We build attachments for small excavators and loader cranes and sell them through dealers. Dealers keep asking for a four-tine orange peel grapple that picks up scrap, branches and stones behind machines of up to 3.5 t.

1. Lift 500 kg. Open to 1,050 mm between opposite tips.
2. All four tines must press on an odd-shaped lump, each with at least 2 kN at its tip, at any opening.
3. The carrier gives two double-acting circuits at 200 bar: 15 L/min for the tines and 6 L/min for turning. Closing may take 2 s.
4. Turn endlessly on the 1 t rotator that our dealers stock. It has a 39.5 mm shaft with a 20 mm cross hole, and G 1/4 ports.
5. Hang from the carrier's link, a fork 82 mm over its cheeks, bored for a 22 mm pin. It swings 25 degrees each way.
6. Shut, reach no more than 1,050 mm below that pin, because small booms lift low.
7. Weigh no more than 100 kg with the rotator.
8. The load mustn't reach the hydraulic drive or its hoses. Operators will press the open grab into the pile, and the drive mustn't carry that force.
9. Stay shut when the operator lets go of the lever.
10. It lives outdoors in grit and rain. Bearings and seals must be standard sizes, and a dealer must be able to change a cylinder with hand tools.
11. We plan 100 a year. Material, bought parts and labour should stay near €2,400, rotator included.
12. We are a small welding and turning shop. There is no money for patterns or dies, and we have no machine that can bore a whole welded body.

**Design reasoning**

**What the brief comes down to**

Lifting is the mild case: 500 kg over four tines is 1.2 kN each. The hard case is a tine that stalls on a log with full oil pressure behind it. That case sizes the pins, plates and welds.

**1. One cylinder for each tine**

A single central cylinder with links is cheaper, but it moves all tines through the same angle, so an odd lump is held by two or three of them. It also stands upright in the middle, where it raises the grab or reaches down into the load. Four cylinders fed in parallel each advance until their tine meets something, and then all push with the same oil pressure.

**2. Cylinders inside the tines**

On the tines' backs, the cylinders would be easy to reach and just as easy to hit. I make each tine a box 134 mm wide and lay its cylinder inside. The shell covers it on the load's side and a folded back covers the other.

**3. Bore 40 mm, held from both sides**

- The hinge is 136 mm from the centre line. The cylinder grows from 223 to 304.5 mm between its eyes and turns the tine through 71 degrees.
- Its lever about the hinge is 64 mm open, 71 mm at most and 53 mm shut.
- At 200 bar a 40 mm bore pushes 25.1 kN. At the shortest lever that is 1,320 Nm. If friction takes a sixth, 1,100 Nm remain, or 2.3 kN at the tip, about 470 mm away.
- A 32 mm bore pushes 16.1 kN and leaves 1.5 kN at the tip: too little.
- A 50 mm bore at 15 L/min moves at 32 mm/s and closes in 2.6 s: too slow. The 40 mm bore moves at 50 mm/s and needs 1.6 s.

The rod is 25 mm. If the return is blocked while closing, the pressure on the rod side rises to 200 × 1,257 / 766 = 330 bar, so hoses and seals are rated for 400. The 50 mm barrel then sees 33 × (50² + 40²) / (50² − 40²) = 150 MPa, away from its oil holes; the peak at their edges has to be worked out.

**4. Wide eyes, so that 22 mm pins survive**

Half of the 25 kN goes to each end of a pin. With a 40 mm eye in the middle of the fork, the pin bends at 12.6 kN × 64 mm / 1,028 mm³ = 780 MPa. So every eye is a cross tube that fills its fork, with a bronze bush in each end. The arm shrinks to 19.5 mm at the body's pins and 21.5 mm at the rod pin, and the stress to 240 and 260 MPa. The hinge pin also takes the reaction of the tine's grip, up to 32 kN in all, and bends at 16 kN × 19.5 mm / 1,028 mm³ = 300 MPa. The pins are 42CrMo4, from quenched and tempered bar, which yields at 750 MPa. A bite on one wing loads one end of the pin more than the other; that sum is still to be done. At the rod pin, 7 mm bosses inside the 5 mm side plates bring the bearing pressure down from about 125 to 55 MPa.

**5. The tine: thin plate, closed into a box**

- **Shell:** 4 mm wear plate of 450 HB, 376 mm across its wings. S355 of 6 mm would add about 8 kg over four shells. Gussets outside the side plates hold the wings.
- **Bulkhead:** when one wing bites, it twists the box. A 5 mm frame inside keeps the box square, and the cylinder passes through its window.
- **Tip:** 10 mm wear plate, lapped on the shell's point. A 6 mm doubler inside the last fold carries its bending up to the ribs.

**6. Something solid at both ends of travel**

The open tine's side plates land on blocks welded inside the body, with 1.5 mm of stroke left. Pressing the grab into a pile therefore loads the blocks, at a lever of 139 mm about the hinge, and not the piston. When the tine shuts, the piston meets its gland while neighbouring shells are still about 16 mm apart.

**7. A body of flat plates**

Eight 8 mm cheeks form four forks round a square well. Tabs on the cheeks fit slots in the 500 mm top plate, which locates them without a large fixture. A bottom plate ties them together. Four tongues folded down from it shield the hinges and catch a tine whose cylinder is unpinned.

A bolted 10 mm flange carries the rotator's socket and comes off to open the well. The cross pin takes weight and torque. The rotator's peak of 350 Nm, at 250 bar, across the 39.5 mm shaft is 8.9 kN an end; with 3 kN of weight at right angles to it, the pin sees 30 MPa in shear. A doubler under the flange spreads the socket's bending.

**8. Oil ways**

Two hoses run from the rotator's shaft through the flange to a steel distributor in the well. Above the flange they loop out to 197 mm from the centre line, where a branch could catch them from the side. So a hoop of 4 mm steel stands round them on the top plate, 208 mm from the centre line. Its band is 60 mm high and reaches just over the loops; rain and grit leave between its four feet. The rotator's cross pin goes in from above, through the 135 mm between hoop and rotator; the hose ends come up through the flange and are tightened through the same gap. Eight inner hoses arch from the distributor to the cylinders under the top plate, with enough slack for the cylinders' swing. The grab has no valves of its own: the carrier's valve traps the oil. This saves cost and room, at a price named in the check, which asks for valves after all.

**Making 100 a year**

- Plates are laser cut and folded, which needs no dies of their own. The hoop is a cut strip, rolled round and welded shut. Stops and keepers are sawn from bar.
- Pin holes are cut small and reamed in line after welding, so nothing large is bored.
- Barrels are cut from ready-honed tube, and rods from ready-chromed bar. The surfaces on which seals run are bought finished.
- Headed pins are turned from hexagon bar, whose flats become the head.
- Wear plate is welded dry and at room temperature; at 4 and 10 mm it needs no preheat.
- Bought: rotator, ISO 4379 bushes, seals, grease nipples, hoses, fittings and fasteners.

**Assembly and service**

1. Weld body, tines and flange; weld barrels and rods to their eyes. Ream, then paint with the bores masked.
2. Press in the bushes and fit the nipples. Build each cylinder and prove it at 300 bar. Then, with the rod half out and the rod side full of oil, plug the rod-side port and put 240 bar behind the piston: the rod side reaches 240 × 1,257 / 766 = 394 bar, which covers the 330 bar of a blocked return.
3. Fit the inner hoses to the distributor, lower it through the top plate and screw it on from below.
4. Pin each cylinder in its fork and connect it. Slide the tine over it and fit hinge pin and rod pin.
5. Lead the two supply hoses through the flange, bolt it on, pin the rotator, connect and bleed.

To change a cylinder, a dealer draws three pins, slides the tine off and undoes two hose bolts. Hinges are greased from below, base eyes between the cheeks with the tines shut, and rod eyes through a slot in the back.

**Check against the brief**

1. *500 kg:* to be tested. Load and grab together are about 618 kg on a 1 t rotator. The side plates' throat may see an estimated 250 MPa when a stalled tine bites on one wing. *1,050 mm opening:* met, between the tips' inner faces.
2. *All tines press, 2 kN:* met by calculation, 2.3 kN at the shortest lever after friction.
3. *2 s:* met, 1.6 s at 15 L/min.
4. *Rotator:* met for the fit, in a 40 mm socket with a 20 mm cross pin and G 1/4 adapters. The tines' oil passes through its shaft, so it turns endlessly. But a blocked return puts 330 bar on that oil way too: its maker must confirm the rating, or the opening side needs a relief valve.
5. *Link:* met for the fork, with a 22 mm pin made for its 82 mm. The swing of 25 degrees is to be tested with the carrier's link and hoses.
6. *1,050 mm height:* met, about 940 mm.
7. *100 kg:* missed. The pieces add up to an estimated 118 kg. Full-width eyes and the closed body cost weight, and I kept them for strength. Top plate and flange weigh about 14 kg together; a quarter off their thickness must be worked out, but saves only about 3.5 kg. The cheeks stay at 8 mm: at 6 mm, less a 0.5 mm chamfer, the hinge pin would press on them with 16,000 / (22 × 5.5) = 132 MPa, more than the rod pin got its bosses for. May the grab keep the other 14.5 kg, plus what items 8 and 9 add?
8. *Shielding:* partly missed. Shells and backs keep the load off the cylinders, but with the tines shut each fork is open to the outside, where a branch can touch the cylinder's upper end and its hoses. Each fork needs a hinged cover that rides on the tine's back; its hinge, path and strength have to be worked out, and its weight adds to item 7. The hoop keeps branches off the supply hoses from the side. The stops keep pile loads off the cylinders; their strength is to be tested.
9. *Stays shut:* missed, since it depends on the carrier's valve. A burst closing hose drops the load, so nobody may stand under it. The cylinders share their oil, so one tine can give way as far as the others advance. Each cylinder needs a pilot-operated check valve screwed straight to its closing port; room, cost and the peak pressure trapped behind it have to be worked out.
10. *Standard spares, hand tools:* met, with ISO 4379 bushes 22 × 28, seals to ISO 5597 and ISO 7425-1, and spanners of 27 and 19 mm for pins and hoses. *Grit and rain:* not shown. The bushes are greased but have no seals, so their wear and the pins' rusting must be tested before release.
11. *€2,400:* not costed; material, bought parts and labour must be priced before release. Laser-cut plate, four equal tines, and ready-finished tube and bar serve it; check valves, covers and hoop add to the cost.
12. *Shop limits:* met, with no patterns, dies or large boring.

One more weak spot: the shut shells enclose only an estimated 47 L, and fine material runs out between them. This is a grab for lumps.

**Open points**

The model that follows still lacks these changes:

- Check valves and covers: no release without them.
- Lighter plates: release waits for them and for your answer on weight.

design.py (build123d, millimetres) builds the pieces and their assembly, and ends with product, the parts list, where each made piece names the folder of its shop programs. Its other words: bodies: what moves as one, the first standing still; joins: how the copies of a body hold; joints: a tree, each at 0 in the pose drawn; stops: copies that meet at the end of a range; loops: pins that close a linkage; cables: drawn only; order: each copy with the way it comes from, and how far; show: about six seconds of the product at work; stands: false if it is held, hung or bolted down; mounted: what a wall, door or bench holds; part_of: the larger machine; carries: the load of its use; yearly: how many are made in a year; spec: the ratings, loads, sizes and flows of such a product; drives: what moves each axis; tools: tool points with their payload. Part 1 of 2:

FILE: design.py
"""Four-tine hydraulic orange peel grapple, 1050 mm opening, 500 kg, on a 1 t rotator."""

from math import acos, atan2, cos, degrees, dist, radians, sin, sqrt, tan

from build123d import *


def step(point, length, angle):
    """The point that lies length away at that angle."""
    return point[0] + length * cos(radians(angle)), point[1] + length * sin(radians(angle))


def bearing(a, b):
    return degrees(atan2(b[1] - a[1], b[0] - a[0]))


def corners(start, facets):
    """The corners of a folded plate's outer face, seen from the side."""
    points = [start]
    for length, slope, _ in facets:
        points.append(step(points[-1], length, slope))
    return points


# ---- Axes. Places at a tine's station are (radius, height), with the tines open.
TINES = 4
OPENING = 1050
HINGE = (136, 258)
BASE_PIN = (177, 316)
RAM_LENGTH, RAM_SLOPE = 223, -9  # between the eyes, with the tine open
STROKE, RESERVE = 83, 1.5  # the open tine lies on its stops with that much stroke left
TRAVEL = STROKE - RESERVE
SWING = 25  # on the suspension pin
ROD_PIN = step(BASE_PIN, RAM_LENGTH, RAM_SLOPE)


def spread(ram_length):
    """The angle at the hinge between the cylinder's two pins."""
    a, b = dist(HINGE, BASE_PIN), dist(HINGE, ROD_PIN)
    return degrees(acos((a * a + b * b - ram_length ** 2) / (2 * a * b)))


SHUT = spread(RAM_LENGTH + TRAVEL) - spread(RAM_LENGTH)  # about 71; the shells stay apart even if a cylinder, with its pins' play, is 1.3 too long


def shut(point):
    """Where a point of the tine lies when the grab is shut."""
    return step(HINGE, dist(HINGE, point), bearing(HINGE, point) - SHUT)


EDGE, LEAD_IN = 0.5, 1  # chamfers
SLIP = 0.4  # play of tabs and spigots in cut holes

# ---- Tine. A facet is (length, slope, half width at its end).
TINE_HALF, SIDE_T = 67, 5
TINE_INSIDE = TINE_HALF - SIDE_T
SKIN_T, SKIN_BEND_R = 4, 8
SHELL_BEND_R = 12  # wear plate takes three thicknesses
SHELL_FACETS = [(235, 3, 188), (94, -35, 179), (146, -72, TINE_HALF), (61, -90, 6)]
SHELL_END = (OPENING / 2, 4)
SHELL = corners(tuple(e - c for e, c in zip(SHELL_END, corners((0, 0), SHELL_FACETS)[-1])), SHELL_FACETS)
BACK_FACETS = [(100, -10, TINE_INSIDE), (127, -31, TINE_INSIDE), (100, -71, TINE_INSIDE)]
BACK = corners((240, 396), BACK_FACETS)
BACK_T = 3
BACK_PROUD = 2  # over the side plates, for the corner weld
SLOT_LENGTH, SLOT_WIDTH, SLOT_AT = 62, 24, 85  # reaches the rod eye's grease nipple
RIB_CREST, RIB_END = (555, 125), (544, 66)
RIB_RADII = (240, 120)
ROOT_R, HEEL_DROP = 34, 26  # a rim of 15 over and behind the hinge boss; under it the edge runs into the shell without a notch
STRAP_LENGTH, STRAP_FROM, STRAP_R = 18.7, 44, 12  # two straps carry the shell on to the hinge boss, and leave its nipple free
THROAT, THROAT_R = (204, 286), 30  # clears the cylinder's base eye
HORN = (BACK[0][0], BACK[0][1] - BACK_PROUD)  # the side plate's upper corner
STOP_LENGTH, STOP_WIDTH, STOP_T, STOP_AT = 30, 20, 10, 23  # from the horn down the side plate's edge
BULKHEAD_T, BULKHEAD_AT = 5, 105  # along the shell's first facet
BULKHEAD_HEIGHT, BULKHEAD_SNIPES = 137, (10, 22)  # it meets the back; its lower and upper corners pass the long seams and drain the box
WINDOW, WINDOW_R = [(16, 15), (56, 27), (56, 73), (32, 119)], 14  # half width and height: passes the rod eye with its bushes, the barrel, a banjo and its hose
GUSSET_LENGTH, GUSSET_HEIGHT, GUSSET_TOE, GUSSET_SNIPE = 106, 57, 2, 5
GUSSETS = [(0, 194), (1, 85)]  # facet, distance along it
TIP_T, TIP_HEIGHT, TIP_HALF, TIP_POINT, TIP_SHOULDER = 10, RIB_END[1], 66, 5, 2
TIP_LAND, TIP_BEVEL = 2, 55
DOUBLER_T = 6
DOUBLER_FACETS = [(42, SHELL_FACETS[2][1], 59), (26, SHELL_FACETS[3][1], 35)]
TIP_KNEE = (SHELL[3][0] - SKIN_T, SHELL[3][1] - SKIN_T * tan(radians(SHELL_FACETS[2][1] - SHELL_FACETS[3][1]) / 2))  # inside the shell's last fold
TOE = step(SHELL[3], (RIB_END[1] - SHELL[3][1]) / sin(radians(SHELL_FACETS[2][1])), SHELL_FACETS[2][1])  # where the tip butts under the ribs
DOUBLER_AT = step(TIP_KNEE, -DOUBLER_FACETS[0][0], DOUBLER_FACETS[0][1])

# ---- Body
TOP_D, TOP_T, TOP_Z = 500, 8, 432
TOP_OPENING, TOP_OPENING_R = (236, 122), 20  # a cross under the flange
CHEEK_T, CHEEK_IN = 8, 70
CHEEK_OUT = CHEEK_IN + CHEEK_T
CHEEK_REACH, CHEEK_CUT, BOTTOM_Z = 240, 90, 228
TAB_AT, TAB_LENGTH, TAB_HEIGHT = 106, 26, 6
BOTTOM_T, BOTTOM_ARM, BOTTOM_BEND_R = 6, 95, 8
TONGUE_WIDTH, TONGUE_LENGTH = 55, 28
TONGUE_ANGLE = round(SHUT - SHELL_FACETS[0][1])  # parallel to the shut shell
TONGUE_GAP = 7  # the cylinder never presses the shell on it
SHUT_ROOT = shut(step(SHELL[0], SKIN_T + TONGUE_GAP, SHELL_FACETS[0][1] - 90))
TONGUE_AT = SHUT_ROOT[0] - (BOTTOM_Z + BOTTOM_T - SHUT_ROOT[1]) / tan(radians(TONGUE_ANGLE))
TONGUE_FACETS = [(TONGUE_AT - BOTTOM_ARM, 0, TONGUE_WIDTH / 2), (TONGUE_LENGTH, -TONGUE_ANGLE, TONGUE_WIDTH / 2)]
HOOK_WIRE, HOOK_R, HOOK_LEG, HOOK_Z, HOOK_ANGLE = 8, 17, 20, 213, -45  # for a sling, 200 kg at most
HOOP_D, HOOP_T, HOOP_HEIGHT, HOOP_GAP, HOOP_FOOT = 424, 4, 95, 35, 60  # just over the supply hoses' loops, and 11 outside them
KEEPER_SIDE, KEEPER_LENGTH, KEEPER_GAP = 8, 30, 0.5
BODY_KEEPER_ANGLE, ROD_KEEPER_ANGLE = -45, 60

# ---- Flange and socket
FLANGE_SIDE, FLANGE_T, FLANGE_CORNER = 250, 10, 20
FLANGE_Z = TOP_Z + TOP_T
BOLT_SQUARE, BOLT_HOLE, BOLT_LENGTH = 210, 15.5, 80  # M14; the ends stand 40 below their nuts
FLANGE_DOUBLER_D, FLANGE_DOUBLER_T = 112, 8
HOSE_HOLE_D, HOSE_HOLES = 44, [(-20, -85), (20, 85)]  # outside the doubler
GROMMET_BORE, GROMMET_D, GROMMET_LIP = 38, 52, 2.5  # a hose end passes through
SOCKET_D, SOCKET_HEIGHT = 55, 65
SOCKET_BORE = 40  # takes the 39.5 shaft of a 1 t rotator
SPIGOT_D, SPIGOT_LENGTH = 48, 14  # ends 4 inside the doubler, for the weld from below
SOCKET_Z = FLANGE_Z + FLANGE_T
CROSS_AT = 38
CROSS_D, CROSS_PLAY, CROSS_LENGTH = 20, 0.1, 94
SPRING_PIN_D, SPRING_PIN_LENGTH, SPRING_PIN_TILT = 6, 36, 115
SPRING_PIN_AT = (SOCKET_D + SPRING_PIN_D) / 2 + 0.2  # clear of the socket however the cross pin turns

# ---- Fillet welds, left undressed. Their ripples and the hidden seams aren't drawn
BEAD_LEG, BEAD_CROWN, SOCKET_BEAD = 4, 0.5, 6
BEAD_INSET = 10  # from the end of a plate
STITCH_LENGTH, BACK_STITCHES = 30, [(0, 83), (1, 110)]  # facet, distance along it
BACK_BEAD = BACK_FACETS[2][0] - 2 * BEAD_INSET

# ---- Pins, bushes and cross tubes. Each tube fills its fork, so that the bushes load the pin close to the plates.
PIN_D, PIN_PLAY = 22, 0.12  # a bush closes by 0.04 as it is pressed in
HEAD_AF, HEAD_HEIGHT = 30, 12.5
PIN_THREAD, FINE_PITCH, PIN_END = 18, 1.5, 25  # M18 x 1.5
RELIEF_WIDTH, RELIEF_DEPTH = 2.5, 1.15  # at the end of each fine thread
UNDERCUT_R = 0.6  # under the head and in the thread relief
END_FLOAT = 1  # of a tube in its fork, and of a pin, whose nut is tightened on its shoulder
BODY_PIN_SHANK, ROD_PIN_SHANK = 2 * CHEEK_OUT + END_FLOAT, 2 * TINE_HALF + END_FLOAT
BUSH_D, BUSH_PRESS, BUSH_LENGTH, SHORT_BUSH = 28, 0.06, 30, 20  # ISO 4379 form F, in an H7 bore
COLLAR_D, COLLAR_T = 34, 3
BOSS_D, BOSS_PREP = 38, 2.5  # the hinge boss is welded through the side plates from both faces, and dressed flush with its ends
PIN_BOSS_T = 7
EYE_D, EYE_BORE, EYE_SEAT = 42, 24, BUSH_LENGTH - COLLAR_T + 1  # tube 42 x 9, at its full wall under the weld
BODY_TUBE, ROD_TUBE = [2 * (inside - COLLAR_T) - END_FLOAT for inside in (CHEEK_IN, TINE_INSIDE - PIN_BOSS_T)]
NIPPLE_THREAD, NIPPLE_SHANK, NIPPLE_AF = 6, 5.5, 7  # DIN 71412 A
HINGE_NIPPLE_Y, HINGE_NIPPLE = 36, -60  # greased from below; passes beside the tongue
BASE_NIPPLE = RAM_SLOPE + 120  # greased between the cheeks with the tine shut
ROD_NIPPLE = RAM_SLOPE + 90  # greased through the slot in the back

# ---- Cylinder 40/25. Places are measured along it from the base pin.
BORE, BARREL_D = 40, 50  # honed tube, H8 as sold
BARREL_AT, BARREL_LENGTH = 26, 160  # leaves 7 between wiper and rod eye for the weld
BARREL_END = BARREL_AT + BARREL_LENGTH
CAP_T, CAP_SPIGOT, CAP_PLAY = 9, 4, 0.1
VEE_DEPTH, VEE_HALF = 4.5, 3  # the cap's weld goes through the whole wall, with the spigot as its backing
PORTS_AT, PORT_HOLE = (46, 155), 5  # closing, opening
PORT_D, PORT_HEIGHT, PORT_SADDLE = 22, 15, 3  # it rides on the barrel's full wall
PORT_SEAT = BARREL_D / 2 - PORT_SADDLE
GLAND_THREAD, BARREL_THREAD_LENGTH, BARREL_RELIEF_D = 44, 13, 44.4  # M44 x 1.5, so that the seals pass its crests
SEAL_LEAD, SEAL_LEAD_D = 3, 42.4
ROD_D = 25  # chromed and polished bar, f7 as sold
ROD_AT = BARREL_AT + CAP_SPIGOT + RESERVE
STUD_THREAD, STUD_LENGTH, NECK_D, NECK_LENGTH, NECK_PLAY = 16, 20, 17, 20, 0.06  # M16 x 1.5
ROD_SADDLE = 4
ROD_LENGTH = RAM_LENGTH - ROD_AT - EYE_D / 2 + ROD_SADDLE
NECK_RING, NECK_GROOVE, NECK_GROOVE_AT = (14, 2), 2.7, 30  # O-ring 14 x 2, 90 Shore, squeezed 25%
PISTON_D, PISTON_LENGTH = 39.5, 22
PISTON_AT = ROD_AT + STUD_LENGTH + NECK_LENGTH - PISTON_LENGTH
PISTON_SEAL_ROOT, PISTON_SEAL_WIDTH = 29, 4.2  # ISO 7425-1
GUIDE_ROOT, GUIDE_WIDTH, GUIDES_AT = 36.9, 4, (4, 18)  # ISO 10766
ROD_GUIDE_ROOT, ROD_GUIDE_WIDTH, ROD_GUIDE_AT, GUIDE_PLAY = 28.1, 9.7, -23, 0.06
GLAND_BORE = 25.4  # the rod runs in its guide ring and never meets the iron
GLAND_AT = PISTON_AT + PISTON_LENGTH + TRAVEL  # the piston stops on its nose
GLAND_DEPTH = BARREL_END - GLAND_AT
GLAND_FLANGE, GLAND_THREAD_LENGTH, GLAND_PLAY = 7, 13, 0.1
NOSE_D, NOSE_LENGTH = 34, 6  # lets oil round from the port
GLAND_RING, GLAND_GROOVE, GLAND_GROOVE_AT = (35, 3), 5.4, -22.3  # O-ring 35 x 3, 90 Shore, squeezed 17%, with one back-up ring
BACK_UP_T = 1.4
ROD_SEAL_D, ROD_SEAL_WIDTH, ROD_SEAL_AT = 33, 6.3, -9  # ISO 5597
WIPER_WIDTH = 5  # seat for a steel-cased wiper 25 x 33
SPANNER_HOLE, SPANNER_R, SPANNER_DEPTH = 4, 21, 4

# ---- Distributor and fittings
G14, G14_PITCH, G14_DRILL = 13.16, 1.337, 11.8  # G 1/4, ISO 228
G14_STUD, G14_TAPPED, G14_DRILLED = 10, 12.2, 16.5  # ISO 1179 studs, 12 long less their seal
BLOCK_SIDE, BLOCK_HEIGHT = 70, 58
BLOCK_Z = BOTTOM_Z + BOTTOM_T
GALLERY_D, GALLERY_OFFSET = 6, 16
GALLERIES = [(GALLERY_OFFSET, -GALLERY_OFFSET, 15), (-GALLERY_OFFSET, GALLERY_OFFSET, 32)]  # where each pair of drillings crosses: closing, opening; 11 of steel between them
BLOCK_SCREWS, BLOCK_SCREW_LENGTH, BLOCK_SCREW_HOLE = [(0, 27), (0, -27)], 20, 9  # M8
M8_DRILL, M8_TAPPED, M8_DRILLED = 6.8, 14, 18
DRILL_POINT = 140
FITTING_AF, FITTING_BORE = 19, 5
BONDED_D, BONDED_BORE, BONDED_T = 20.6, 13.7, 2
BANJO_D, BANJO_HEIGHT, BANJO_REACH, BANJO_HEAD = 22, 14, 46, 7
BANJO_STACK = BANJO_HEIGHT + 2 * BONDED_T
BANJO_SPLAY = (15, -18)  # the hoses pass to either side of the base eye's nipple
ADAPTER_HEX, LONG_ADAPTER_HEX, ADAPTER_NOSE = 8, 22, 15
HOSE_END_LENGTH, SWIVEL_NUT, FERRULE_D, FERRULE_LENGTH = 62, 18, 17, 30
HOSE_D = 13

# ---- Rotator, bought. Heights are measured from the cross hole in its shaft.
ROTATOR_Z = SOCKET_Z + CROSS_AT
SHAFT_D, SHAFT_END, SHAFT_PORT_Z, SHAFT_FLAT = 39.5, -24, 43, 16.5  # each flat takes the whole bonded seal of a G 1/4 port, ISO 1179-1
SHAFT_WAY, SHAFT_WAY_AT = 5, 4
ROTOR_D, ROTOR_FROM, ROTOR_TO, JOURNAL_D, JOURNAL_TO = 84, 104, 150, 36, 198
ROTATOR_PLAY = 0.05
LOBE_R, LOBE_ANGLE, LOBE_FEEDS = 50, 135, [(-14, 43), (-43, 14)]  # the vane motor's chambers
FEED_DEPTHS = (31, 40)
CASE_FOOT, CASE_FOOT_D, STATOR_D, COVER_D = 58, 84, 118, 144
LOWER_COVER, UPPER_COVER, CROWN_D, CROWN_TOP = (84, 104), (152, 172), 64, 206
TIE_BOLTS, TIE_CIRCLE, TIE_D, TIE_LUG_D = 8, 124, 10, 22
LUG_R, LUG_WIDTH, LUG_PIN_Z = 24, 51, 248
LUG_WEB_R, LUG_RIM, LUG_NIPPLE = 20, 8, 195
CARRIER_FORK = 82  # over the cheeks of the carrier's link
SUSPENSION_PIN_SHANK = CARRIER_FORK + END_FLOAT
HEAD_PORT_FACE, HEAD_PORT_X, HEAD_PORT_Z = 74, 14, (164, 189)
GUARD_BAR, GUARD_R, GUARD_REACH, GUARD_Z, GUARD_DROOP = 16, 50, 135, 174, 12

# ---- Standard fasteners, by thread: across flats, bolt head, nut's metal, lock nut overall; washers' bore, outside, thickness
HEXAGONS = {8: (13, 5.3, 6.8, 9.2), 14: (21, 8.8, 12.8, 17), 16: (24, 10, 12, 16), 18: (27, 11.5, 15, 20)}
WASHERS = {8: (8.7, 13.5, 2.5), 14: (15, 28, 2.5), 18: (19, 34, 3)}

ON_BASE = (Align.CENTER, Align.CENTER, Align.MIN)
HANGING = (Align.CENTER, Align.CENTER, Align.MAX)


# ---- Shapes that several pieces share
def section(*points):
    """A half section (radius, z), to revolve about Z."""
    with BuildSketch(Plane.XZ) as sketch:
        Polygon(*points, align=None)
    return sketch.sketch


def ring_section(bore, outside, z0, z1, outer=0.0, inner=0.0):
    """The half section of a ring, with chamfers on its outer and inner edges."""
    r, R = bore / 2, outside / 2
    points = [(r + inner, z0), (R - outer, z0), (R, z0 + outer), (R, z1 - outer), (R - outer, z1), (r + inner, z1), (r, z1 - inner), (r, z0 + inner)]
    return section(*dict.fromkeys(points))


def groove_section(bore, outside, middle, width):
    return ring_section(bore, outside, middle - width / 2, middle + width / 2)


def relief_section(thread, middle):
    """A thread's relief, with round corners."""
    with BuildSketch(Plane.XZ) as sketch, Locations((thread / 2, middle)):
        RectangleRounded(2 * RELIEF_DEPTH, RELIEF_WIDTH, UNDERCUT_R)
    return sketch.sketch


def hexagon(across_flats, z0, z1, both=False):
    """A hexagon with its corners turned off at 30 degrees, at the top or at both ends."""
    flat, corner = across_flats / 2 - EDGE, across_flats / sqrt(3) + EDGE
    drop = (corner - flat) * tan(radians(30))
    foot = [(flat, z0), (corner, z0 + drop)] if both else [(corner, z0)]
    with BuildPart() as head:
        with BuildSketch(Plane.XY.offset(z0)):
            RegularPolygon(across_flats / 2, 6, major_radius=False)
        extrude(amount=z1 - z0)
        revolve(section((0, z0), *foot, (corner, z1 - drop), (flat, z1), (0, z1)), Axis.Z, mode=Mode.INTERSECT)
    return head.part


def tapped_hole(thread, tapped, drill, drilled):
    """What tap and drill take out of a blind hole, from z = 0 downward."""
    point = drill / 2 / tan(radians(DRILL_POINT / 2))
    with BuildPart() as hole:
        revolve(section((0, 0), (0, -drilled - point), (drill / 2, -drilled), (drill / 2, -tapped), (thread / 2, -tapped), (thread / 2, 0)), Axis.Z)
    return hole.part


def flats(facets, thickness, radius):
    """Each facet's flat length between its bends, and the angle of the bend that follows."""
    bends = [a[1] - b[1] for a, b in zip(facets, facets[1:])] + [0]
    setbacks = [0] + [(radius + thickness) * tan(radians(bend / 2)) for bend in bends]
    return [(facet[0] - setbacks[i] - setbacks[i + 1], bends[i]) for i, facet in enumerate(facets)]


def folded(half, facets, thickness, radius):
    """A plate that starts along X under z = 0, half wide to each side, and is folded downward from facet to facet."""
    face = Plane.XY
    with BuildPart() as plate:
        for (length, bend), (_, _, end) in zip(flats(facets, thickness, radius), facets):
            with BuildSketch(face):
                Polygon((0, -half), (length, -end), (length, end), (0, half), align=None)
            extrude(amount=-thickness)
            if bend:
                centre = face.location * Pos(length, 0, -thickness - radius)
                with BuildSketch(Plane(centre.position, x_dir=(0, 1, 0), z_dir=face.x_dir)):
                    with Locations((0, radius + thickness / 2)):
                        Rectangle(2 * end, thickness)
                revolve(axis=Axis(centre.position, (0, 1, 0)), revolution_arc=bend)
                face, half = Plane(centre * Rot(0, bend, 0) * Pos(0, 0, thickness + radius)), end
    return plate.part


# ---- Body
def make_top_plate():
    with BuildPart() as plate:
        with BuildSketch():
            Circle(TOP_D / 2)
            with PolarLocations(0, 2, angular_range=180):
                RectangleRounded(*TOP_OPENING, TOP_OPENING_R, mode=Mode.SUBTRACT)
            with GridLocations(BOLT_SQUARE, BOLT_SQUARE, 2, 2):
                Circle(BOLT_HOLE / 2, mode=Mode.SUBTRACT)
            with PolarLocations(TAB_AT, TINES), GridLocations(0, CHEEK_IN + CHEEK_OUT, 1, 2):
                Rectangle(TAB_LENGTH + SLIP, CHEEK_T + SLIP, mode=Mode.SUBTRACT)
        extrude(amount=TOP_T)
    return plate.part


def from_hinge(*points):
    return [(r - HINGE[0], z - HINGE[1]) for r, z in points]


def cheek(inner_edge):
    """A cheek round its hinge hole."""
    outline = from_hinge((inner_edge, BOTTOM_Z), (CHEEK_REACH - CHEEK_CUT, BOTTOM_Z), (CHEEK_REACH, BOTTOM_Z + CHEEK_CUT), (CHEEK_REACH, TOP_Z), (inner_edge, TOP_Z))
    with BuildPart() as plate:
        with BuildSketch():
            Polygon(*outline, align=None)
            with Locations(*from_hinge((TAB_AT, TOP_Z))):
                Rectangle(TAB_LENGTH, 2 * TAB_HEIGHT)
        extrude(amount=CHEEK_T)
        with Locations(*[Pos(*at) * Rot(180, 0, 0) for at in from_hinge(HINGE, BASE_PIN)]):
            CounterSinkHole(PIN_D / 2, PIN_D / 2 + EDGE, counter_sink_angle=90)
    return plate.part


def make_head_cheek():
    return cheek(CHEEK_IN)


def make_nut_cheek():
    """It butts against the next station's head cheek."""
    return cheek(CHEEK_OUT)


def bottom_cross(reach=BOTTOM_ARM):
    """The flat middle of the bottom plate, with its tongues out to reach."""
    with BuildSketch() as cross:
        with PolarLocations(0, 2, angular_range=180):
            Rectangle(2 * BOTTOM_ARM, 2 * CHEEK_IN)
            Rectangle(2 * reach, TONGUE_WIDTH)
        with Locations(*BLOCK_SCREWS):
            Circle(BLOCK_SCREW_HOLE / 2, mode=Mode.SUBTRACT)
        with PolarLocations(HOOK_R, 2, HOOK_ANGLE):
            Circle(HOOK_WIRE / 2 + SLIP / 2, mode=Mode.SUBTRACT)
    return cross.sketch


def make_bottom_plate():
    """It ties the cheeks together; its four tongues shield the hinges, and catch a tine whose cylinder is unpinned."""
    tongue = folded(TONGUE_WIDTH / 2, TONGUE_FACETS, BOTTOM_T, BOTTOM_BEND_R)
    with BuildPart() as plate:
        extrude(bottom_cross(), amount=-BOTTOM_T)
        with PolarLocations(BOTTOM_ARM, TINES):
            add(tongue)
    return plate.part


def make_hook_eye():
    with BuildPart() as eye:
        with BuildLine(Plane.XZ):
            Line((-HOOK_R, HOOK_LEG), (-HOOK_R, 0))
            ThreePointArc((-HOOK_R, 0), (0, -HOOK_R), (HOOK_R, 0))
            Line((HOOK_R, 0), (HOOK_R, HOOK_LEG))
        with BuildSketch(Plane((-HOOK_R, 0, HOOK_LEG))):
            Circle(HOOK_WIRE / 2)
        sweep()
    return eye.part


def make_hose_hoop():
    """Welded on the top plate, it keeps branches off the supply hoses; rain and grit leave between its feet."""
    with BuildPart() as hoop:
        with BuildSketch():
            with PolarLocations(0, 2, angular_range=180):
                Rectangle(HOOP_D, HOOP_FOOT)
            Circle(HOOP_D / 2, mode=Mode.INTERSECT)
            Circle(HOOP_D / 2 - HOOP_T, mode=Mode.SUBTRACT)
        extrude(amount=HOOP_GAP)
        with BuildSketch(Plane.XY.offset(HOOP_GAP)):
            Circle(HOOP_D / 2)
            Circle(HOOP_D / 2 - HOOP_T, mode=Mode.SUBTRACT)
        extrude(amount=HOOP_HEIGHT - HOOP_GAP)
    return hoop.part


def make_keeper():
    """It lies against a flat of a pin's head and keeps the pin from turning."""
    with BuildPart() as block:
        Box(KEEPER_SIDE, KEEPER_LENGTH, KEEPER_SIDE, align=ON_BASE)
    return block.part


def make_tine_stop():
    """Welded on three sides inside a cheek; the open tine's side plate lands on its face at x = 0, so that pressing the grab into a pile doesn't load the cylinder."""
    with BuildPart() as block:
        Box(STOP_WIDTH, STOP_LENGTH, STOP_T, align=(Align.MIN, Align.CENTER, Align.MIN))
    return block.part


def make_flange():
    with BuildPart() as plate:
        with BuildSketch():
            RectangleRounded(FLANGE_SIDE, FLANGE_SIDE, FLANGE_CORNER)
            Circle((SPIGOT_D + SLIP) / 2, mode=Mode.SUBTRACT)
            with GridLocations(BOLT_SQUARE, BOLT_SQUARE, 2, 2):
                Circle(BOLT_HOLE / 2, mode=Mode.SUBTRACT)
            with Locations(*HOSE_HOLES):
                Circle(HOSE_HOLE_D / 2, mode=Mode.SUBTRACT)
        extrude(amount=FLANGE_T)
    return plate.part


def make_flange_doubler():
    """Welded under the flange, round its rim and to the socket's spigot; it spreads the socket's bending."""
    with BuildPart() as plate:
        with BuildSketch():
            Circle(FLANGE_DOUBLER_D / 2)
            Circle((SPIGOT_D + SLIP) / 2, mode=Mode.SUBTRACT)
        extrude(amount=FLANGE_DOUBLER_T)
    return plate.part


def make_socket():
    r, R, s = SOCKET_BORE / 2, SOCKET_D / 2, SPIGOT_D / 2
    with BuildPart() as socket:
        revolve(section((r, -SPIGOT_LENGTH), (s - EDGE, -SPIGOT_LENGTH), (s, EDGE - SPIGOT_LENGTH), (s, 0), (R, 0), (R, SOCKET_HEIGHT - EDGE),
                        (R - EDGE, SOCKET_HEIGHT), (r + LEAD_IN, SOCKET_HEIGHT), (r, SOCKET_HEIGHT - LEAD_IN)), Axis.Z)
        with Locations((0, 0, CROSS_AT)):
            Cylinder(CROSS_D / 2, 2 * SOCKET_D, rotation=(90, 0, 0), mode=Mode.SUBTRACT)
    return socket.part


def make_cross_pin():
    with BuildPart() as pin:
        revolve(ring_section(0, CROSS_D - CROSS_PLAY, -CROSS_LENGTH / 2, CROSS_LENGTH / 2, LEAD_IN), Axis.Z)
        with Locations((0, 0, SPRING_PIN_AT), (0, 0, -SPRING_PIN_AT)):
            Cylinder(SPRING_PIN_D / 2, 2 * CROSS_D, rotation=(0, 90, 0), mode=Mode.SUBTRACT)
    return pin.part


# ---- Tine
def make_side_plate():
    """Round its hinge. The lower edge lies on the shell, whose end butts against a step in it; past the back it runs on as a curved rib."""
    ridge = from_hinge(*[(r, z - BACK_PROUD) for r, z in BACK[:3]])
    sole = from_hinge(*SHELL[:3], TOE)
    crest, end, throat, butt = from_hinge(RIB_CREST, RIB_END, THROAT, step(SHELL[0], SKIN_T, SHELL_FACETS[0][1] - 90))
    heel = (0, -HEEL_DROP)
    with BuildPart() as plate:
        with BuildSketch():
            with BuildLine():
                ThreePointArc((0, ROOT_R), (-ROOT_R, 0), heel)
                Polyline(heel, butt, sole[0])
                FilletPolyline(*sole, radius=SHELL_BEND_R + SKIN_T)
                Line(sole[-1], end)
                RadiusArc(crest, end, RIB_RADII[1])
                RadiusArc(ridge[-1], crest, RIB_RADII[0])
                Polyline(*ridge)
                FilletPolyline(ridge[0], throat, (0, ROOT_R), radius=THROAT_R)
            make_face()
            Circle((BOSS_D + SLIP) / 2, mode=Mode.SUBTRACT)
        extrude(amount=SIDE_T, dir=(0, 0, 1))
        with Locations(Pos(*from_hinge(ROD_PIN)[0]) * Rot(180, 0, 0)):
            CounterSinkHole(PIN_D / 2, PIN_D / 2 + EDGE, counter_sink_angle=90)
    return plate.part


def shell_straps():
    """They lie between the side plates, and are welded to them and to the hinge boss."""
    with BuildSketch() as straps:
        Rectangle(STRAP_LENGTH, 2 * TINE_INSIDE - SLIP, align=(Align.MAX, Align.CENTER))
        RectangleRounded(4 * STRAP_LENGTH, 2 * STRAP_FROM, STRAP_R, align=(Align.MAX, Align.CENTER), mode=Mode.SUBTRACT)
    return straps.sketch


def make_shell():
    """Wear plate, since its wings bite the load. It is drawn tight on the side plates' edges for welding, which sets its folds."""
    blank = folded(TINE_HALF, SHELL_FACETS, SKIN_T, SHELL_BEND_R)
    with BuildPart() as shell:
        add(blank)
        extrude(shell_straps(), amount=SKIN_T, dir=(0, 0, -1))
    return shell.part


def make_bulkhead():
    """Keeps the tine's box square when one wing bites the load. It is welded on both faces before the back goes on, and to the back from the box's mouth."""
    half, (low, high) = TINE_INSIDE, BULKHEAD_SNIPES
    outline = [(half - low, 0), (half, low), (half, BULKHEAD_HEIGHT - high), (half - high, BULKHEAD_HEIGHT)]
    with BuildPart() as plate:
        with BuildSketch():
            Polygon(*outline, *[(-x, y) for x, y in reversed(outline)], align=None)
        extrude(amount=BULKHEAD_T / 2, both=True)
        with BuildSketch() as window:
            Polygon(*WINDOW, *[(-x, y) for x, y in reversed(WINDOW)], align=None)
            fillet(window.vertices(), WINDOW_R)
        extrude(amount=BULKHEAD_T / 2, both=True, mode=Mode.SUBTRACT)
    return plate.part


def make_back():
    blank = folded(TINE_INSIDE, BACK_FACETS, BACK_T, SKIN_BEND_R)
    second_facet = Pos(BACK_FACETS[0][0], 0, 0) * Rot(0, BACK_FACETS[0][1] - BACK_FACETS[1][1], 0)
    with BuildPart() as back:
        add(blank)
        with BuildSketch(Plane(second_facet)):
            with Locations((SLOT_AT, 0)):
                SlotOverall(SLOT_LENGTH, SLOT_WIDTH)
        extrude(amount=-BACK_T, mode=Mode.SUBTRACT)
    return back.part


def make_gusset():
    with BuildPart() as plate:
        with BuildSketch():
            Polygon((GUSSET_SNIPE, 0), (GUSSET_LENGTH, 0), (GUSSET_LENGTH, GUSSET_TOE), (GUSSET_TOE, GUSSET_HEIGHT), (0, GUSSET_HEIGHT), (0, GUSSET_SNIPE), align=None)
        extrude(amount=SKIN_T / 2, both=True)
    return plate.part


TIP_EDGES = [((TIP_POINT, 0), (TIP_HALF, TIP_HEIGHT - TIP_SHOULDER)), ((-TIP_HALF, TIP_HEIGHT - TIP_SHOULDER), (-TIP_POINT, 0))]


def make_tip():
    """Lapped on the shell's point, butted under both ribs and welded right across; its two digging edges are bevelled."""
    with BuildPart() as plate:
        with BuildSketch():
            Polygon(*TIP_EDGES[0], (TIP_HALF, TIP_HEIGHT), (-TIP_HALF, TIP_HEIGHT), *TIP_EDGES[1], align=None)
        extrude(amount=TIP_T)
        for start, end in TIP_EDGES:
            split(bisect_by=Plane(Pos(*start, TIP_LAND) * Rot(0, 0, bearing(start, end)) * Rot(TIP_BEVEL, 0, 0)), keep=Keep.BOTTOM)
    return plate.part


def make_tip_doubler():
    """Welded all round inside the shell's last fold, it carries the tip's bending up to where the ribs are deep."""
    return folded(TINE_HALF, DOUBLER_FACETS, DOUBLER_T, SKIN_BEND_R)


# ---- Weld beads
def bead_section(place, leg=BEAD_LEG, opening=90):
    """A crowned fillet in the corner between the X of that place and a face at that angle to it."""
    far = step((0, 0), leg, opening)
    with BuildSketch(Plane(place)) as sketch:
        with BuildLine():
            Polyline(far, (0, 0), (leg, 0))
            SagittaArc(far, (leg, 0), BEAD_CROWN)
        make_face()
    return sketch.sketch


def make_bead(length):
    with BuildPart() as bead:
        extrude(bead_section(Location()), amount=length / 2, dir=(0, 0, 1), both=True)
    return bead.part


def gusset_bead():
    """Along the foot and up the back of one face of a gusset, in the gusset's axes."""
    face = Pos(0, 0, SKIN_T / 2)
    with BuildPart() as bead:
        extrude(bead_section(face * Rot(0, -90, 0)), amount=GUSSET_LENGTH - BEAD_INSET, dir=(1, 0, 0))
        extrude(bead_section(face * Rot(90, 0, 0)), amount=GUSSET_HEIGHT - BEAD_LEG, dir=(0, 1, 0))
    return bead.part


def make_wing_weld(side):
    """Along the foot of a side plate, and on both faces of its two gussets; in the station's axes."""
    start, end = step(SHELL[0], BEAD_INSET, SHELL_FACETS[0][1]), step(SHELL[3], -BEAD_INSET, SHELL_FACETS[2][1])
    gusset_beads = [gusset_bead(), mirror(gusset_bead(), Plane.XY)]
    with BuildPart() as bead:
        with BuildLine(Plane.XZ.offset(-side * TINE_HALF)) as path:
            FilletPolyline(start, *SHELL[1:3], end, radius=SHELL_BEND_R + SKIN_T)
        sweep(bead_section(on_facet(SHELL[0], SHELL_FACETS[0][1], BEAD_INSET, side * TINE_HALF, side)), path.line)
        with Locations(*[on_facet(SHELL[facet], SHELL_FACETS[facet][1], along, side * TINE_HALF, side) for facet, along in GUSSETS]):
            add(gusset_beads)
    return bead.part


def make_rib_weld():
    """Down the inside of both ribs and across the tip; in the station's axes."""
    slope = SHELL_FACETS[2][1]
    up_the_shell = step((0, 0), 1, slope + 180)
    with BuildPart() as bead:
        extrude(bead_section(Pos(TOE[0], 0, TOE[1]) * Rot(90, 0, 0), BEAD_LEG + 1, slope + 180), amount=TINE_INSIDE, dir=(0, 1, 0), both=True)
        for side in (1, -1):
            extrude(bead_section(on_facet(TOE, slope, 0, side * TINE_INSIDE, -side)), amount=dist(TOE, SHELL[2]) - BEAD_INSET, dir=(up_the_shell[0], 0, up_the_shell[1]))
    return bead.part


def make_socket_weld():
    with BuildPart() as bead:
        revolve(bead_section(Pos(SOCKET_D / 2, 0, 0) * Rot(90, 0, 0), SOCKET_BEAD), Axis.Z)
    return bead.part


# ---- Pins, bushes and cross tubes
def headed_pin(shank):
    """Its head stands on z = 0, its shank points down."""
    r, t, tip = (PIN_D - PIN_PLAY) / 2, PIN_THREAD / 2, -shank - PIN_END
    head = hexagon(HEAD_AF, 0, HEAD_HEIGHT)
    with BuildPart() as pin:
        add(head)
        revolve(section((0, 0), (0, tip), (t - FINE_PITCH, tip), (t, tip + FINE_PITCH), (t, -shank), (r - EDGE, -shank), (r, EDGE - shank), (r, 0)), Axis.Z)
        revolve(relief_section(PIN_THREAD, -shank - RELIEF_WIDTH / 2), Axis.Z, mode=Mode.SUBTRACT)
        with Locations((0, 0, -UNDERCUT_R)):
            Torus(r, UNDERCUT_R, mode=Mode.SUBTRACT)
    return pin.part


def make_body_pin():
    return headed_pin(BODY_PIN_SHANK)


def make_rod_pin():
    return headed_pin(ROD_PIN_SHANK)


def make_suspension_pin():
    """It stands still in the fork of the carrier's link, whose cheeks fill the room beside the rotator's eye."""
    return headed_pin(SUSPENSION_PIN_SHANK)


def sleeve(bore, outside, length, outer=0.0, inner=0.0):
    with BuildPart() as ring:
        revolve(ring_section(bore, outside, 0, length, outer, inner), Axis.Z)
    return ring.part


def make_pin_boss():
    """Welded inside a side plate and reamed with it, for a longer seat under the rod pin."""
    return sleeve(PIN_D, BOSS_D, PIN_BOSS_T, EDGE, EDGE)


def make_hinge_boss():
    """It takes a bush in each end; the nipple fills the room between them with grease."""
    with BuildPart() as tube:
        revolve(ring_section(BUSH_D, BOSS_D, -BODY_TUBE / 2, BODY_TUBE / 2, BOSS_PREP, EDGE), Axis.Z)
        with Locations((0, 0, HINGE_NIPPLE_Y)):
            Cylinder(NIPPLE_THREAD / 2, BOSS_D, rotation=(0, 90, 0), align=ON_BASE, mode=Mode.SUBTRACT)
    return tube.part


def cylinder_eye(length):
    """A thick tube with a seat for a bush in each end, and a nipple between them."""
    r, cone = BUSH_D / 2, (BUSH_D - EYE_BORE) / 2 * tan(radians(31))
    seat = section((0, 0), (r + EDGE, 0), (r, -EDGE), (r, -EYE_SEAT), (EYE_BORE / 2, -EYE_SEAT - cone), (0, -EYE_SEAT - cone))
    with BuildPart() as tube:
        revolve(ring_section(EYE_BORE, EYE_D, -length / 2, length / 2, EDGE), Axis.Z)
        for turn in (0, 180):
            revolve(Rot(turn, 0, 0) * Pos(0, 0, length / 2) * seat, Axis.Z, mode=Mode.SUBTRACT)
        Cylinder(NIPPLE_THREAD / 2, EYE_D, rotation=(0, 90, 0), align=ON_BASE, mode=Mode.SUBTRACT)
    return tube.part


def make_base_eye():
    return cylinder_eye(BODY_TUBE)


def make_rod_eye():
    return cylinder_eye(ROD_TUBE)


# ---- Cylinder
def make_barrel():
    """From its base end along Z; the ports face +X."""
    r, R, t = BORE / 2, BARREL_D / 2, GLAND_THREAD / 2
    relief = BARREL_LENGTH - BARREL_THREAD_LENGTH
    with BuildPart() as barrel:
        revolve(section((r, 0), (R - VEE_DEPTH, 0), (R, VEE_HALF), (R, BARREL_LENGTH - EDGE), (R - EDGE, BARREL_LENGTH), (t + EDGE, BARREL_LENGTH), (t, BARREL_LENGTH - EDGE),
                        (t, relief), (BARREL_RELIEF_D / 2, relief), (BARREL_RELIEF_D / 2, relief - RELIEF_WIDTH), (SEAL_LEAD_D / 2, relief - RELIEF_WIDTH),
                        (r, relief - RELIEF_WIDTH - SEAL_LEAD)), Axis.Z)
        with Locations(*[Pos(0, 0, at - BARREL_AT) * Rot(0, 90, 0) for at in PORTS_AT]):
            Cylinder(PORT_HOLE / 2, BARREL_D, align=ON_BASE, mode=Mode.SUBTRACT)
    return barrel.part


def make_base_cap():
    """Its shoulder lies at z = 0; the eye sits in the saddle underneath."""
    R, s = BARREL_D / 2, (BORE - CAP_PLAY) / 2
    with BuildPart() as cap:
        revolve(section((0, -CAP_T), (R - EDGE, -CAP_T), (R, EDGE - CAP_T), (R, -VEE_HALF), (R - VEE_DEPTH, 0), (s, 0), (s, CAP_SPIGOT - EDGE), (s - EDGE, CAP_SPIGOT), (0, CAP_SPIGOT)), Axis.Z)
        with Locations((0, 0, -BARREL_AT)):
            Cylinder(EYE_D / 2, 2 * BARREL_D, rotation=(90, 0, 0), mode=Mode.SUBTRACT)
    return cap.part


def make_port_boss():
    """Its saddle, along X, sits on the barrel; a pin through the oil hole centres it for welding."""
    r, R = G14 / 2, PORT_D / 2
    with BuildPart() as boss:
        revolve(section((r, 0), (R, 0), (R, PORT_HEIGHT - EDGE), (R - EDGE, PORT_HEIGHT), (r, PORT_HEIGHT)), Axis.Z)
        with Locations((0, 0, -PORT_SEAT)):
            Cylinder(BARREL_D / 2, 2 * PORT_D, rotation=(0, 90, 0), mode=Mode.SUBTRACT)
    return boss.part


def make_rod():
    """From its threaded end along Z to the saddle for the eye."""
    t, n, r = STUD_THREAD / 2, (NECK_D - NECK_PLAY) / 2, ROD_D / 2
    shoulder = STUD_LENGTH + NECK_LENGTH
    with BuildPart() as rod:
        revolve(section((0, 0), (t - FINE_PITCH, 0), (t, FINE_PITCH), (t, STUD_LENGTH), (n, STUD_LENGTH + LEAD_IN), (n, shoulder),
                        (r - LEAD_IN, shoulder), (r, shoulder + SEAL_LEAD), (r, ROD_LENGTH), (0, ROD_LENGTH)), Axis.Z)
        revolve(relief_section(STUD_THREAD, STUD_LENGTH - RELIEF_WIDTH / 2), Axis.Z, mode=Mode.SUBTRACT)
        revolve(groove_section(NECK_RING[0], ROD_D, NECK_GROOVE_AT, NECK_GROOVE), Axis.Z, mode=Mode.SUBTRACT)
        with Locations((0, 0, RAM_LENGTH - ROD_AT)):
            Cylinder(EYE_D / 2, 2 * ROD_D, rotation=(90, 0, 0), mode=Mode.SUBTRACT)
    return rod.part


def make_piston():
    with BuildPart() as piston:
        revolve(ring_section(NECK_D, PISTON_D, 0, PISTON_LENGTH, EDGE, EDGE), Axis.Z)
        revolve(groove_section(PISTON_SEAL_ROOT, BORE, PISTON_LENGTH / 2, PISTON_SEAL_WIDTH), Axis.Z, mode=Mode.SUBTRACT)
        for at in GUIDES_AT:
            revolve(groove_section(GUIDE_ROOT, BORE, at, GUIDE_WIDTH), Axis.Z, mode=Mode.SUBTRACT)
    return piston.part


def make_gland():
    """The shoulder that meets the barrel's end lies at z = 0."""
    r, n, s, t, R, w = GLAND_BORE / 2, NOSE_D / 2, (BORE - GLAND_PLAY) / 2, GLAND_THREAD / 2, BARREL_D / 2, ROD_SEAL_D / 2
    land, floor = NOSE_LENGTH - GLAND_DEPTH, GLAND_FLANGE - WIPER_WIDTH
    with BuildPart() as gland:
        revolve(section((r, EDGE - GLAND_DEPTH), (r + EDGE, -GLAND_DEPTH), (n, -GLAND_DEPTH), (n, land), (s - EDGE, land), (s, land + EDGE),
                        (s, -GLAND_THREAD_LENGTH), (t - LEAD_IN, -GLAND_THREAD_LENGTH), (t, LEAD_IN - GLAND_THREAD_LENGTH), (t, 0), (R, 0), (R, GLAND_FLANGE - EDGE), (R - EDGE, GLAND_FLANGE),
                        (w + EDGE, GLAND_FLANGE), (w, GLAND_FLANGE - EDGE), (w, floor), (r, floor)), Axis.Z)
        revolve(ring_section(GLAND_THREAD - 2 * RELIEF_DEPTH, BARREL_D, -RELIEF_WIDTH, 0), Axis.Z, mode=Mode.SUBTRACT)
        revolve(groove_section(GLAND_RING[0], BARREL_D, GLAND_GROOVE_AT, GLAND_GROOVE), Axis.Z, mode=Mode.SUBTRACT)
        revolve(groove_section(0, ROD_SEAL_D, ROD_SEAL_AT, ROD_SEAL_WIDTH), Axis.Z, mode=Mode.SUBTRACT)
        revolve(groove_section(0, ROD_GUIDE_ROOT, ROD_GUIDE_AT, ROD_GUIDE_WIDTH), Axis.Z, mode=Mode.SUBTRACT)
        with Locations((0, 0, GLAND_FLANGE)), PolarLocations(SPANNER_R, 2):
            Cylinder(SPANNER_HOLE / 2, SPANNER_DEPTH, align=HANGING, mode=Mode.SUBTRACT)
    return gland.part


# ---- Distributor
def outlet(gallery, station):
    """The port of that gallery on the face that looks at that station; Z points out of the block, X upward."""
    x, y, z = GALLERIES[gallery]
    turn = radians(360 / TINES * station)
    return Rot(0, 0, degrees(turn)) * Plane((BLOCK_SIDE / 2, y * cos(turn) - x * sin(turn), z), x_dir=(0, 0, 1), z_dir=(1, 0, 0)).location


def inlet(gallery):
    return Pos(*GALLERIES[gallery][:2], BLOCK_HEIGHT)


def make_distributor():
    """Two galleries at two levels, each of two crossed drillings with four outlets, fed from the top."""
    port, screw_hole = tapped_hole(G14, G14_TAPPED, G14_DRILL, G14_DRILLED), tapped_hole(8, M8_TAPPED, M8_DRILL, M8_DRILLED)
    with BuildPart() as block:
        Box(BLOCK_SIDE, BLOCK_SIDE, BLOCK_HEIGHT, align=ON_BASE)
        for gallery, (x, y, z) in enumerate(GALLERIES):
            with Locations(outlet(gallery, 0), outlet(gallery, 1)):
                Cylinder(GALLERY_D / 2, BLOCK_SIDE, align=HANGING, mode=Mode.SUBTRACT)
            with Locations(inlet(gallery)):
                Cylinder(FITTING_BORE / 2, BLOCK_HEIGHT - z, align=HANGING, mode=Mode.SUBTRACT)
            with Locations(inlet(gallery), *[outlet(gallery, station) for station in range(TINES)]):
                add(port, mode=Mode.SUBTRACT)
        with Locations(*[Pos(x, y) * Rot(180, 0, 0) for x, y in BLOCK_SCREWS]):
            add(screw_hole, mode=Mode.SUBTRACT)
    return block.part


# ---- Bought: fasteners, bushes and seals
def make_bolt(d, length):
    head = hexagon(HEXAGONS[d][0], 0, HEXAGONS[d][1], both=True)
    with BuildPart() as bolt:
        add(head)
        revolve(section((0, 0), (0, -length), (d / 2 - EDGE, -length), (d / 2, EDGE - length), (d / 2, 0)), Axis.Z)
    return bolt.part


def make_lock_nut(d):
    across_flats, _, metal, height = HEXAGONS[d]
    body = hexagon(across_flats, 0, metal, both=True)
    with BuildPart() as nut:
        add(body)
        with Locations((0, 0, metal)):
            Cylinder(0.47 * across_flats, height - metal, align=ON_BASE)
        fillet(nut.edges().sort_by(Axis.Z)[-1], d / 8)
        Hole(d / 2)
    return nut.part


def make_washer(d):
    return sleeve(*WASHERS[d])


def make_spring_pin():
    with BuildPart() as pin:
        revolve(ring_section(SPRING_PIN_D - 2, SPRING_PIN_D, -SPRING_PIN_LENGTH / 2, SPRING_PIN_LENGTH / 2, EDGE), Axis.Z, 345)
    return pin.part


def make_bush(length):
    """Its collar stands on z = 0; it stops the bush on the tube's end and takes the thrust."""
    r, R, c, end = PIN_D / 2, (BUSH_D + BUSH_PRESS) / 2, COLLAR_D / 2, COLLAR_T - length
    with BuildPart() as bush:
        revolve(section((r, end + EDGE), (r + EDGE, end), (R - EDGE, end), (R, end + EDGE), (R, 0), (c, 0),
                        (c, COLLAR_T - EDGE), (c - EDGE, COLLAR_T), (r + EDGE, COLLAR_T), (r, COLLAR_T - EDGE)), Axis.Z)
    return bush.part


def make_grease_nipple():
    body = hexagon(NIPPLE_AF, 0, 3)
    with BuildPart() as nipple:
        add(body)
        Cylinder(NIPPLE_THREAD / 2, NIPPLE_SHANK, align=HANGING)
        revolve(section((0, 3), (2.5, 3), (2, 6), (3.25, 7.5), (3.25, 8.5), (1.8, 10), (0, 10)), Axis.Z)
    return nipple.part


def make_grommet():
    """It lines a hose hole of the flange, whose underside lies at z = 0."""
    with BuildPart() as grommet:
        revolve(ring_section(GROMMET_BORE, GROMMET_D, -GROMMET_LIP, FLANGE_T + GROMMET_LIP), Axis.Z)
        fillet(grommet.edges().filter_by(GeomType.CIRCLE), GROMMET_LIP - EDGE)
        revolve(ring_section(HOSE_HOLE_D, GROMMET_D, 0, FLANGE_T), Axis.Z, mode=Mode.SUBTRACT)
    return grommet.part


def make_o_ring(bore, cord):
    with BuildPart() as ring:
        Torus((bore + cord) / 2, cord / 2)
    return ring.part


def make_back_up_ring():
    """On the air side of the gland's O-ring, it keeps the rubber out of the gap to the bore."""
    return sleeve(GLAND_RING[0], BORE, BACK_UP_T)


def make_piston_seal():
    """At its free size: the crown presses on the bore."""
    r, R, w = PISTON_SEAL_ROOT / 2, PISTON_D / 2, PISTON_SEAL_WIDTH / 2 - 0.3
    with BuildPart() as seal:
        revolve(section((r, -w / 2), (r + 1, -w), (R, -w), (BORE / 2 + 0.7, -w / 3), (BORE / 2 + 0.7, w / 3), (R, w), (r + 1, w), (r, w / 2)), Axis.Z)
    return seal.part


def split_ring(bore, outside, groove_width):
    """Split, so that it springs into its groove."""
    with BuildPart() as ring:
        revolve(groove_section(bore, outside, 0, groove_width - 0.1), Axis.Z, 355)
    return ring.part


def make_guide_ring():
    return split_ring(GUIDE_ROOT, BORE - GUIDE_PLAY, GUIDE_WIDTH)


def make_rod_guide():
    return split_ring(ROD_D + GUIDE_PLAY, ROD_GUIDE_ROOT, ROD_GUIDE_WIDTH)


def make_rod_seal():
    """A U-cup at its free size, lips toward the oil."""
    r, R, w = ROD_D / 2, ROD_SEAL_D / 2, ROD_SEAL_WIDTH / 2
    with BuildPart() as seal:
        revolve(section((r + 0.1, w), (r, 0), (r - 0.4, 0.6 - w), (r + 1, 0.6 - w), ((r + R) / 2, 0), (R - 1, 0.6 - w), (R + 0.3, 0.6 - w), (R, 0), (R, w)), Axis.Z)
    return seal.part


def make_wiper():
    r, R = ROD_D / 2, ROD_SEAL_D / 2
    with BuildPart() as wiper:
        revolve(section((r + 1, 0), (R + 0.1, 0), (R + 0.1, WIPER_WIDTH), (r + 2, WIPER_WIDTH), (r + 0.5, WIPER_WIDTH + 2), (r - 0.4, WIPER_WIDTH + 2), (r + 1, WIPER_WIDTH - 2)), Axis.Z)
    return wiper.part


# ---- Bought: hydraulic fittings
def make_bonded_seal():
    return sleeve(BONDED_BORE, BONDED_D, BONDED_T)


def make_banjo():
    """A hose end with a ring, standing on z = 0; the hose leaves along X."""
    stem = Plane((0, 0, BANJO_HEIGHT / 2), z_dir=(1, 0, 0))
    with BuildPart() as banjo:
        revolve(ring_section(0, BANJO_D, 0, BANJO_HEIGHT, LEAD_IN), Axis.Z)
        with Locations(stem):
            Cylinder(FITTING_BORE, BANJO_REACH, align=ON_BASE)
        with Locations(stem.offset(BANJO_REACH)):
            Cylinder(FERRULE_D / 2, FERRULE_LENGTH, align=HANGING)
            Cylinder(FITTING_BORE / 2, BANJO_REACH, align=HANGING, mode=Mode.SUBTRACT)
        Hole(G14 / 2 + 0.05)
        revolve(groove_section(0, BANJO_D - 5, BANJO_HEIGHT / 2, BANJO_HEIGHT / 2), Axis.Z, mode=Mode.SUBTRACT)
    return banjo.part


def make_banjo_bolt():
    head = hexagon(FITTING_AF, 0, BANJO_HEAD)
    with BuildPart() as bolt:
        add(head)
        Cylinder(G14 / 2, BANJO_STACK + G14_STUD, align=HANGING)
        with Locations((0, 0, -2 * BONDED_T)):
            Cylinder(GALLERY_D / 2, BANJO_STACK + G14_STUD, align=HANGING, mode=Mode.SUBTRACT)
        with Locations((0, 0, -BANJO_STACK / 2)):
            Cylinder(FITTING_BORE / 2, BANJO_D, rotation=(0, 90, 0), mode=Mode.SUBTRACT)
    return bolt.part


def make_adapter(hex_length):
    body = hexagon(FITTING_AF, 0, hex_length, both=True)
    with BuildPart() as adapter:
        add(body)
        revolve(ring_section(0, G14, -BONDED_T - G14_STUD, hex_length + ADAPTER_NOSE, EDGE), Axis.Z)
        Hole(FITTING_BORE / 2)
    return adapter.part


def make_hose_end():
    """Swivel nut on z = 0, collar and crimped ferrule."""
    nut = hexagon(FITTING_AF, 0, SWIVEL_NUT, both=True)
    ferrule = HOSE_END_LENGTH - FERRULE_LENGTH
    collar = hexagon(FERRULE_D - 2, SWIVEL_NUT + 3, ferrule - 3, both=True)
    with BuildPart() as end:
        add([nut, collar])
        Cylinder(FITTING_BORE + EDGE, HOSE_END_LENGTH, align=ON_BASE)
        revolve(ring_section(0, FERRULE_D, ferrule, HOSE_END_LENGTH, LEAD_IN), Axis.Z)
        Cylinder(G14 / 2, G14_STUD, align=ON_BASE, mode=Mode.SUBTRACT)
        Hole(FITTING_BORE / 2)
    return end.part


# ---- Bought: rotator. Its vanes, thrust bearing and seals come with the unit.
SHAFT_PORTS = [Plane((0, side * SHAFT_FLAT, SHAFT_PORT_Z), x_dir=(1, 0, 0), z_dir=(0, side, 0)).location for side in (1, -1)]  # closing, opening
HEAD_PORTS = [Plane((side * HEAD_PORT_X, HEAD_PORT_FACE, z), x_dir=(1, 0, 0), z_dir=(0, 1, 0)).location for side in (1, -1) for z in HEAD_PORT_Z]  # closing, opening, left, right
LUG_GREASE = Pos(0, 0, LUG_PIN_Z) * Rot(0, 90 - LUG_NIPPLE, 0) * Pos(0, 0, LUG_R)

def make_rotator_shaft():
    """Shaft and rotor, with the two oil ways to the tines."""
    with BuildPart() as shaft:
        revolve(ring_section(0, SHAFT_D, SHAFT_END, ROTOR_TO, LEAD_IN), Axis.Z)
        revolve(ring_section(0, ROTOR_D, ROTOR_FROM, ROTOR_TO), Axis.Z)
        revolve(ring_section(0, JOURNAL_D, ROTOR_TO, JOURNAL_TO), Axis.Z)
        Cylinder(CROSS_D / 2, 2 * SHAFT_D, rotation=(90, 0, 0), mode=Mode.SUBTRACT)
        with Locations(*SHAFT_PORTS):
            Cylinder(BANJO_D / 2 + LEAD_IN, SHAFT_D, align=ON_BASE, mode=Mode.SUBTRACT)
            Cylinder(G14 / 2, G14_TAPPED, align=HANGING, mode=Mode.SUBTRACT)
            Cylinder(GALLERY_D / 2, SHAFT_FLAT - SHAFT_WAY_AT / 2, align=HANGING, mode=Mode.SUBTRACT)
        for side, z in zip((1, -1), HEAD_PORT_Z):
            with Locations((0, side * SHAFT_WAY_AT, SHAFT_PORT_Z)):
                Cylinder(SHAFT_WAY / 2, z - SHAFT_PORT_Z, align=ON_BASE, mode=Mode.SUBTRACT)
            with Locations(Plane((0, side * SHAFT_WAY_AT / 2, z), z_dir=(0, side, 0))):
                Cylinder(GALLERY_D / 2, JOURNAL_D, align=ON_BASE, mode=Mode.SUBTRACT)
    return shaft.part


def make_rotator_housing():
    # Bottom cover, stator ring and top cover with eye, port block and hose guard
    guard_plane = Plane(Pos(0, 0, GUARD_Z) * Rot(-GUARD_DROOP, 0, 0))
    knee = GUARD_REACH - GUARD_R
    with BuildPart() as case:
        revolve(section((0, CASE_FOOT), (CASE_FOOT_D / 2, CASE_FOOT), (STATOR_D / 2 + 2, LOWER_COVER[0] + 4), (STATOR_D / 2 + 2, LOWER_COVER[1]), (STATOR_D / 2, LOWER_COVER[1]),
                        (STATOR_D / 2, UPPER_COVER[0]), (COVER_D / 2, UPPER_COVER[0]), (COVER_D / 2, UPPER_COVER[1] - 3), (COVER_D / 2 - 3, UPPER_COVER[1]),
                        (STATOR_D / 2 - 5, UPPER_COVER[1]), (CROWN_D / 2, CROWN_TOP), (0, CROWN_TOP)), Axis.Z)
        with Locations((0, 0, LOWER_COVER[0])), PolarLocations(TIE_CIRCLE / 2, TIE_BOLTS, 180 / TIE_BOLTS):
            Cylinder(TIE_LUG_D / 2, LOWER_COVER[1] - LOWER_COVER[0], align=ON_BASE)
            Cylinder(TIE_D / 2, UPPER_COVER[0] - LOWER_COVER[0], align=ON_BASE)
            Cylinder(0.8 * TIE_D, 0.7 * TIE_D, align=HANGING)
        for radius, y, width in ((LUG_R, -LUG_WIDTH / 2, LUG_RIM), (LUG_WEB_R, -LUG_WIDTH / 2, LUG_WIDTH), (LUG_R, LUG_WIDTH / 2 - LUG_RIM, LUG_RIM)):
            with BuildSketch(Plane.XZ.offset(y)), Locations((0, LUG_PIN_Z)):
                Circle(radius)
                Rectangle(2 * radius, LUG_PIN_Z - UPPER_COVER[1], align=(Align.CENTER, Align.MAX))
            extrude(amount=width)
        with Locations(LUG_GREASE):
            Cylinder(NIPPLE_AF, LUG_R, align=HANGING)
            Cylinder(NIPPLE_THREAD / 2, LUG_R, align=HANGING, mode=Mode.SUBTRACT)
        with Locations((0, 0, LUG_PIN_Z)):
            Cylinder(BUSH_D / 2, LUG_WIDTH, rotation=(90, 0, 0), mode=Mode.SUBTRACT)
        with BuildSketch(Plane.XZ.offset(-HEAD_PORT_FACE)):
            with Locations((0, sum(HEAD_PORT_Z) / 2)):
                RectangleRounded(4 * HEAD_PORT_X, 2 * (HEAD_PORT_Z[1] - HEAD_PORT_Z[0]) + 2, 8)
        extrude(amount=HEAD_PORT_FACE - LUG_R)
        with BuildLine(guard_plane) as guard:
            Line((GUARD_R, LUG_R), (GUARD_R, knee))
            ThreePointArc((GUARD_R, knee), (0, GUARD_REACH), (-GUARD_R, knee))
            Line((-GUARD_R, knee), (-GUARD_R, LUG_R))
        with BuildSketch(Plane(guard.line @ 0, z_dir=guard.line % 0)):
            Circle(GUARD_BAR / 2)
        sweep()
        for d, z0, z1 in ((SHAFT_D, CASE_FOOT, ROTOR_FROM), (ROTOR_D, ROTOR_FROM, ROTOR_TO), (JOURNAL_D, ROTOR_TO, JOURNAL_TO)):
            revolve(ring_section(0, d + 2 * ROTATOR_PLAY, z0, z1 + ROTATOR_PLAY), Axis.Z, mode=Mode.SUBTRACT)
        for z in HEAD_PORT_Z:
            revolve(groove_section(0, JOURNAL_D + 2 * GALLERY_D, z, GALLERY_D + 1), Axis.Z, mode=Mode.SUBTRACT)
        with Locations(*HEAD_PORTS):
            Cylinder(G14 / 2, G14_TAPPED, align=HANGING, mode=Mode.SUBTRACT)
        with Locations(*HEAD_PORTS[:2]):
            Cylinder(GALLERY_D / 2, HEAD_PORT_FACE, align=HANGING, mode=Mode.SUBTRACT)
        with BuildSketch(Plane.XY.offset(ROTOR_FROM)):
            Ellipse(LOBE_R, ROTOR_D / 2 + 2 * ROTATOR_PLAY, LOBE_ANGLE)
        extrude(amount=ROTOR_TO + ROTATOR_PLAY - ROTOR_FROM, mode=Mode.SUBTRACT)
        for port, depth, feed in zip(HEAD_PORTS[2:], FEED_DEPTHS, LOBE_FEEDS):
            elbow = (port * Pos(0, 0, -depth)).position
            fall = Vector(*feed, ROTOR_TO - GALLERY_D / 2) - elbow
            with Locations(port):
                Cylinder(GALLERY_D / 2, depth + GALLERY_D / 2, align=HANGING, mode=Mode.SUBTRACT)
            with Locations(Plane(elbow, z_dir=fall)):
                Cylinder(SHAFT_WAY / 2, fall.length, align=ON_BASE, mode=Mode.SUBTRACT)
    return case.part


# ---- Places. A station's tine points along its +X; pin heads lie on its +Y side, nuts on the other.
STATIONS = [Rot(0, 0, 360 / TINES * k) for k in range(TINES)]
HANDS = [1 if (station.inverse() * outlet(0, k)).position.Y > 0 else -1 for k, station in enumerate(STATIONS)]  # the closing hose's side
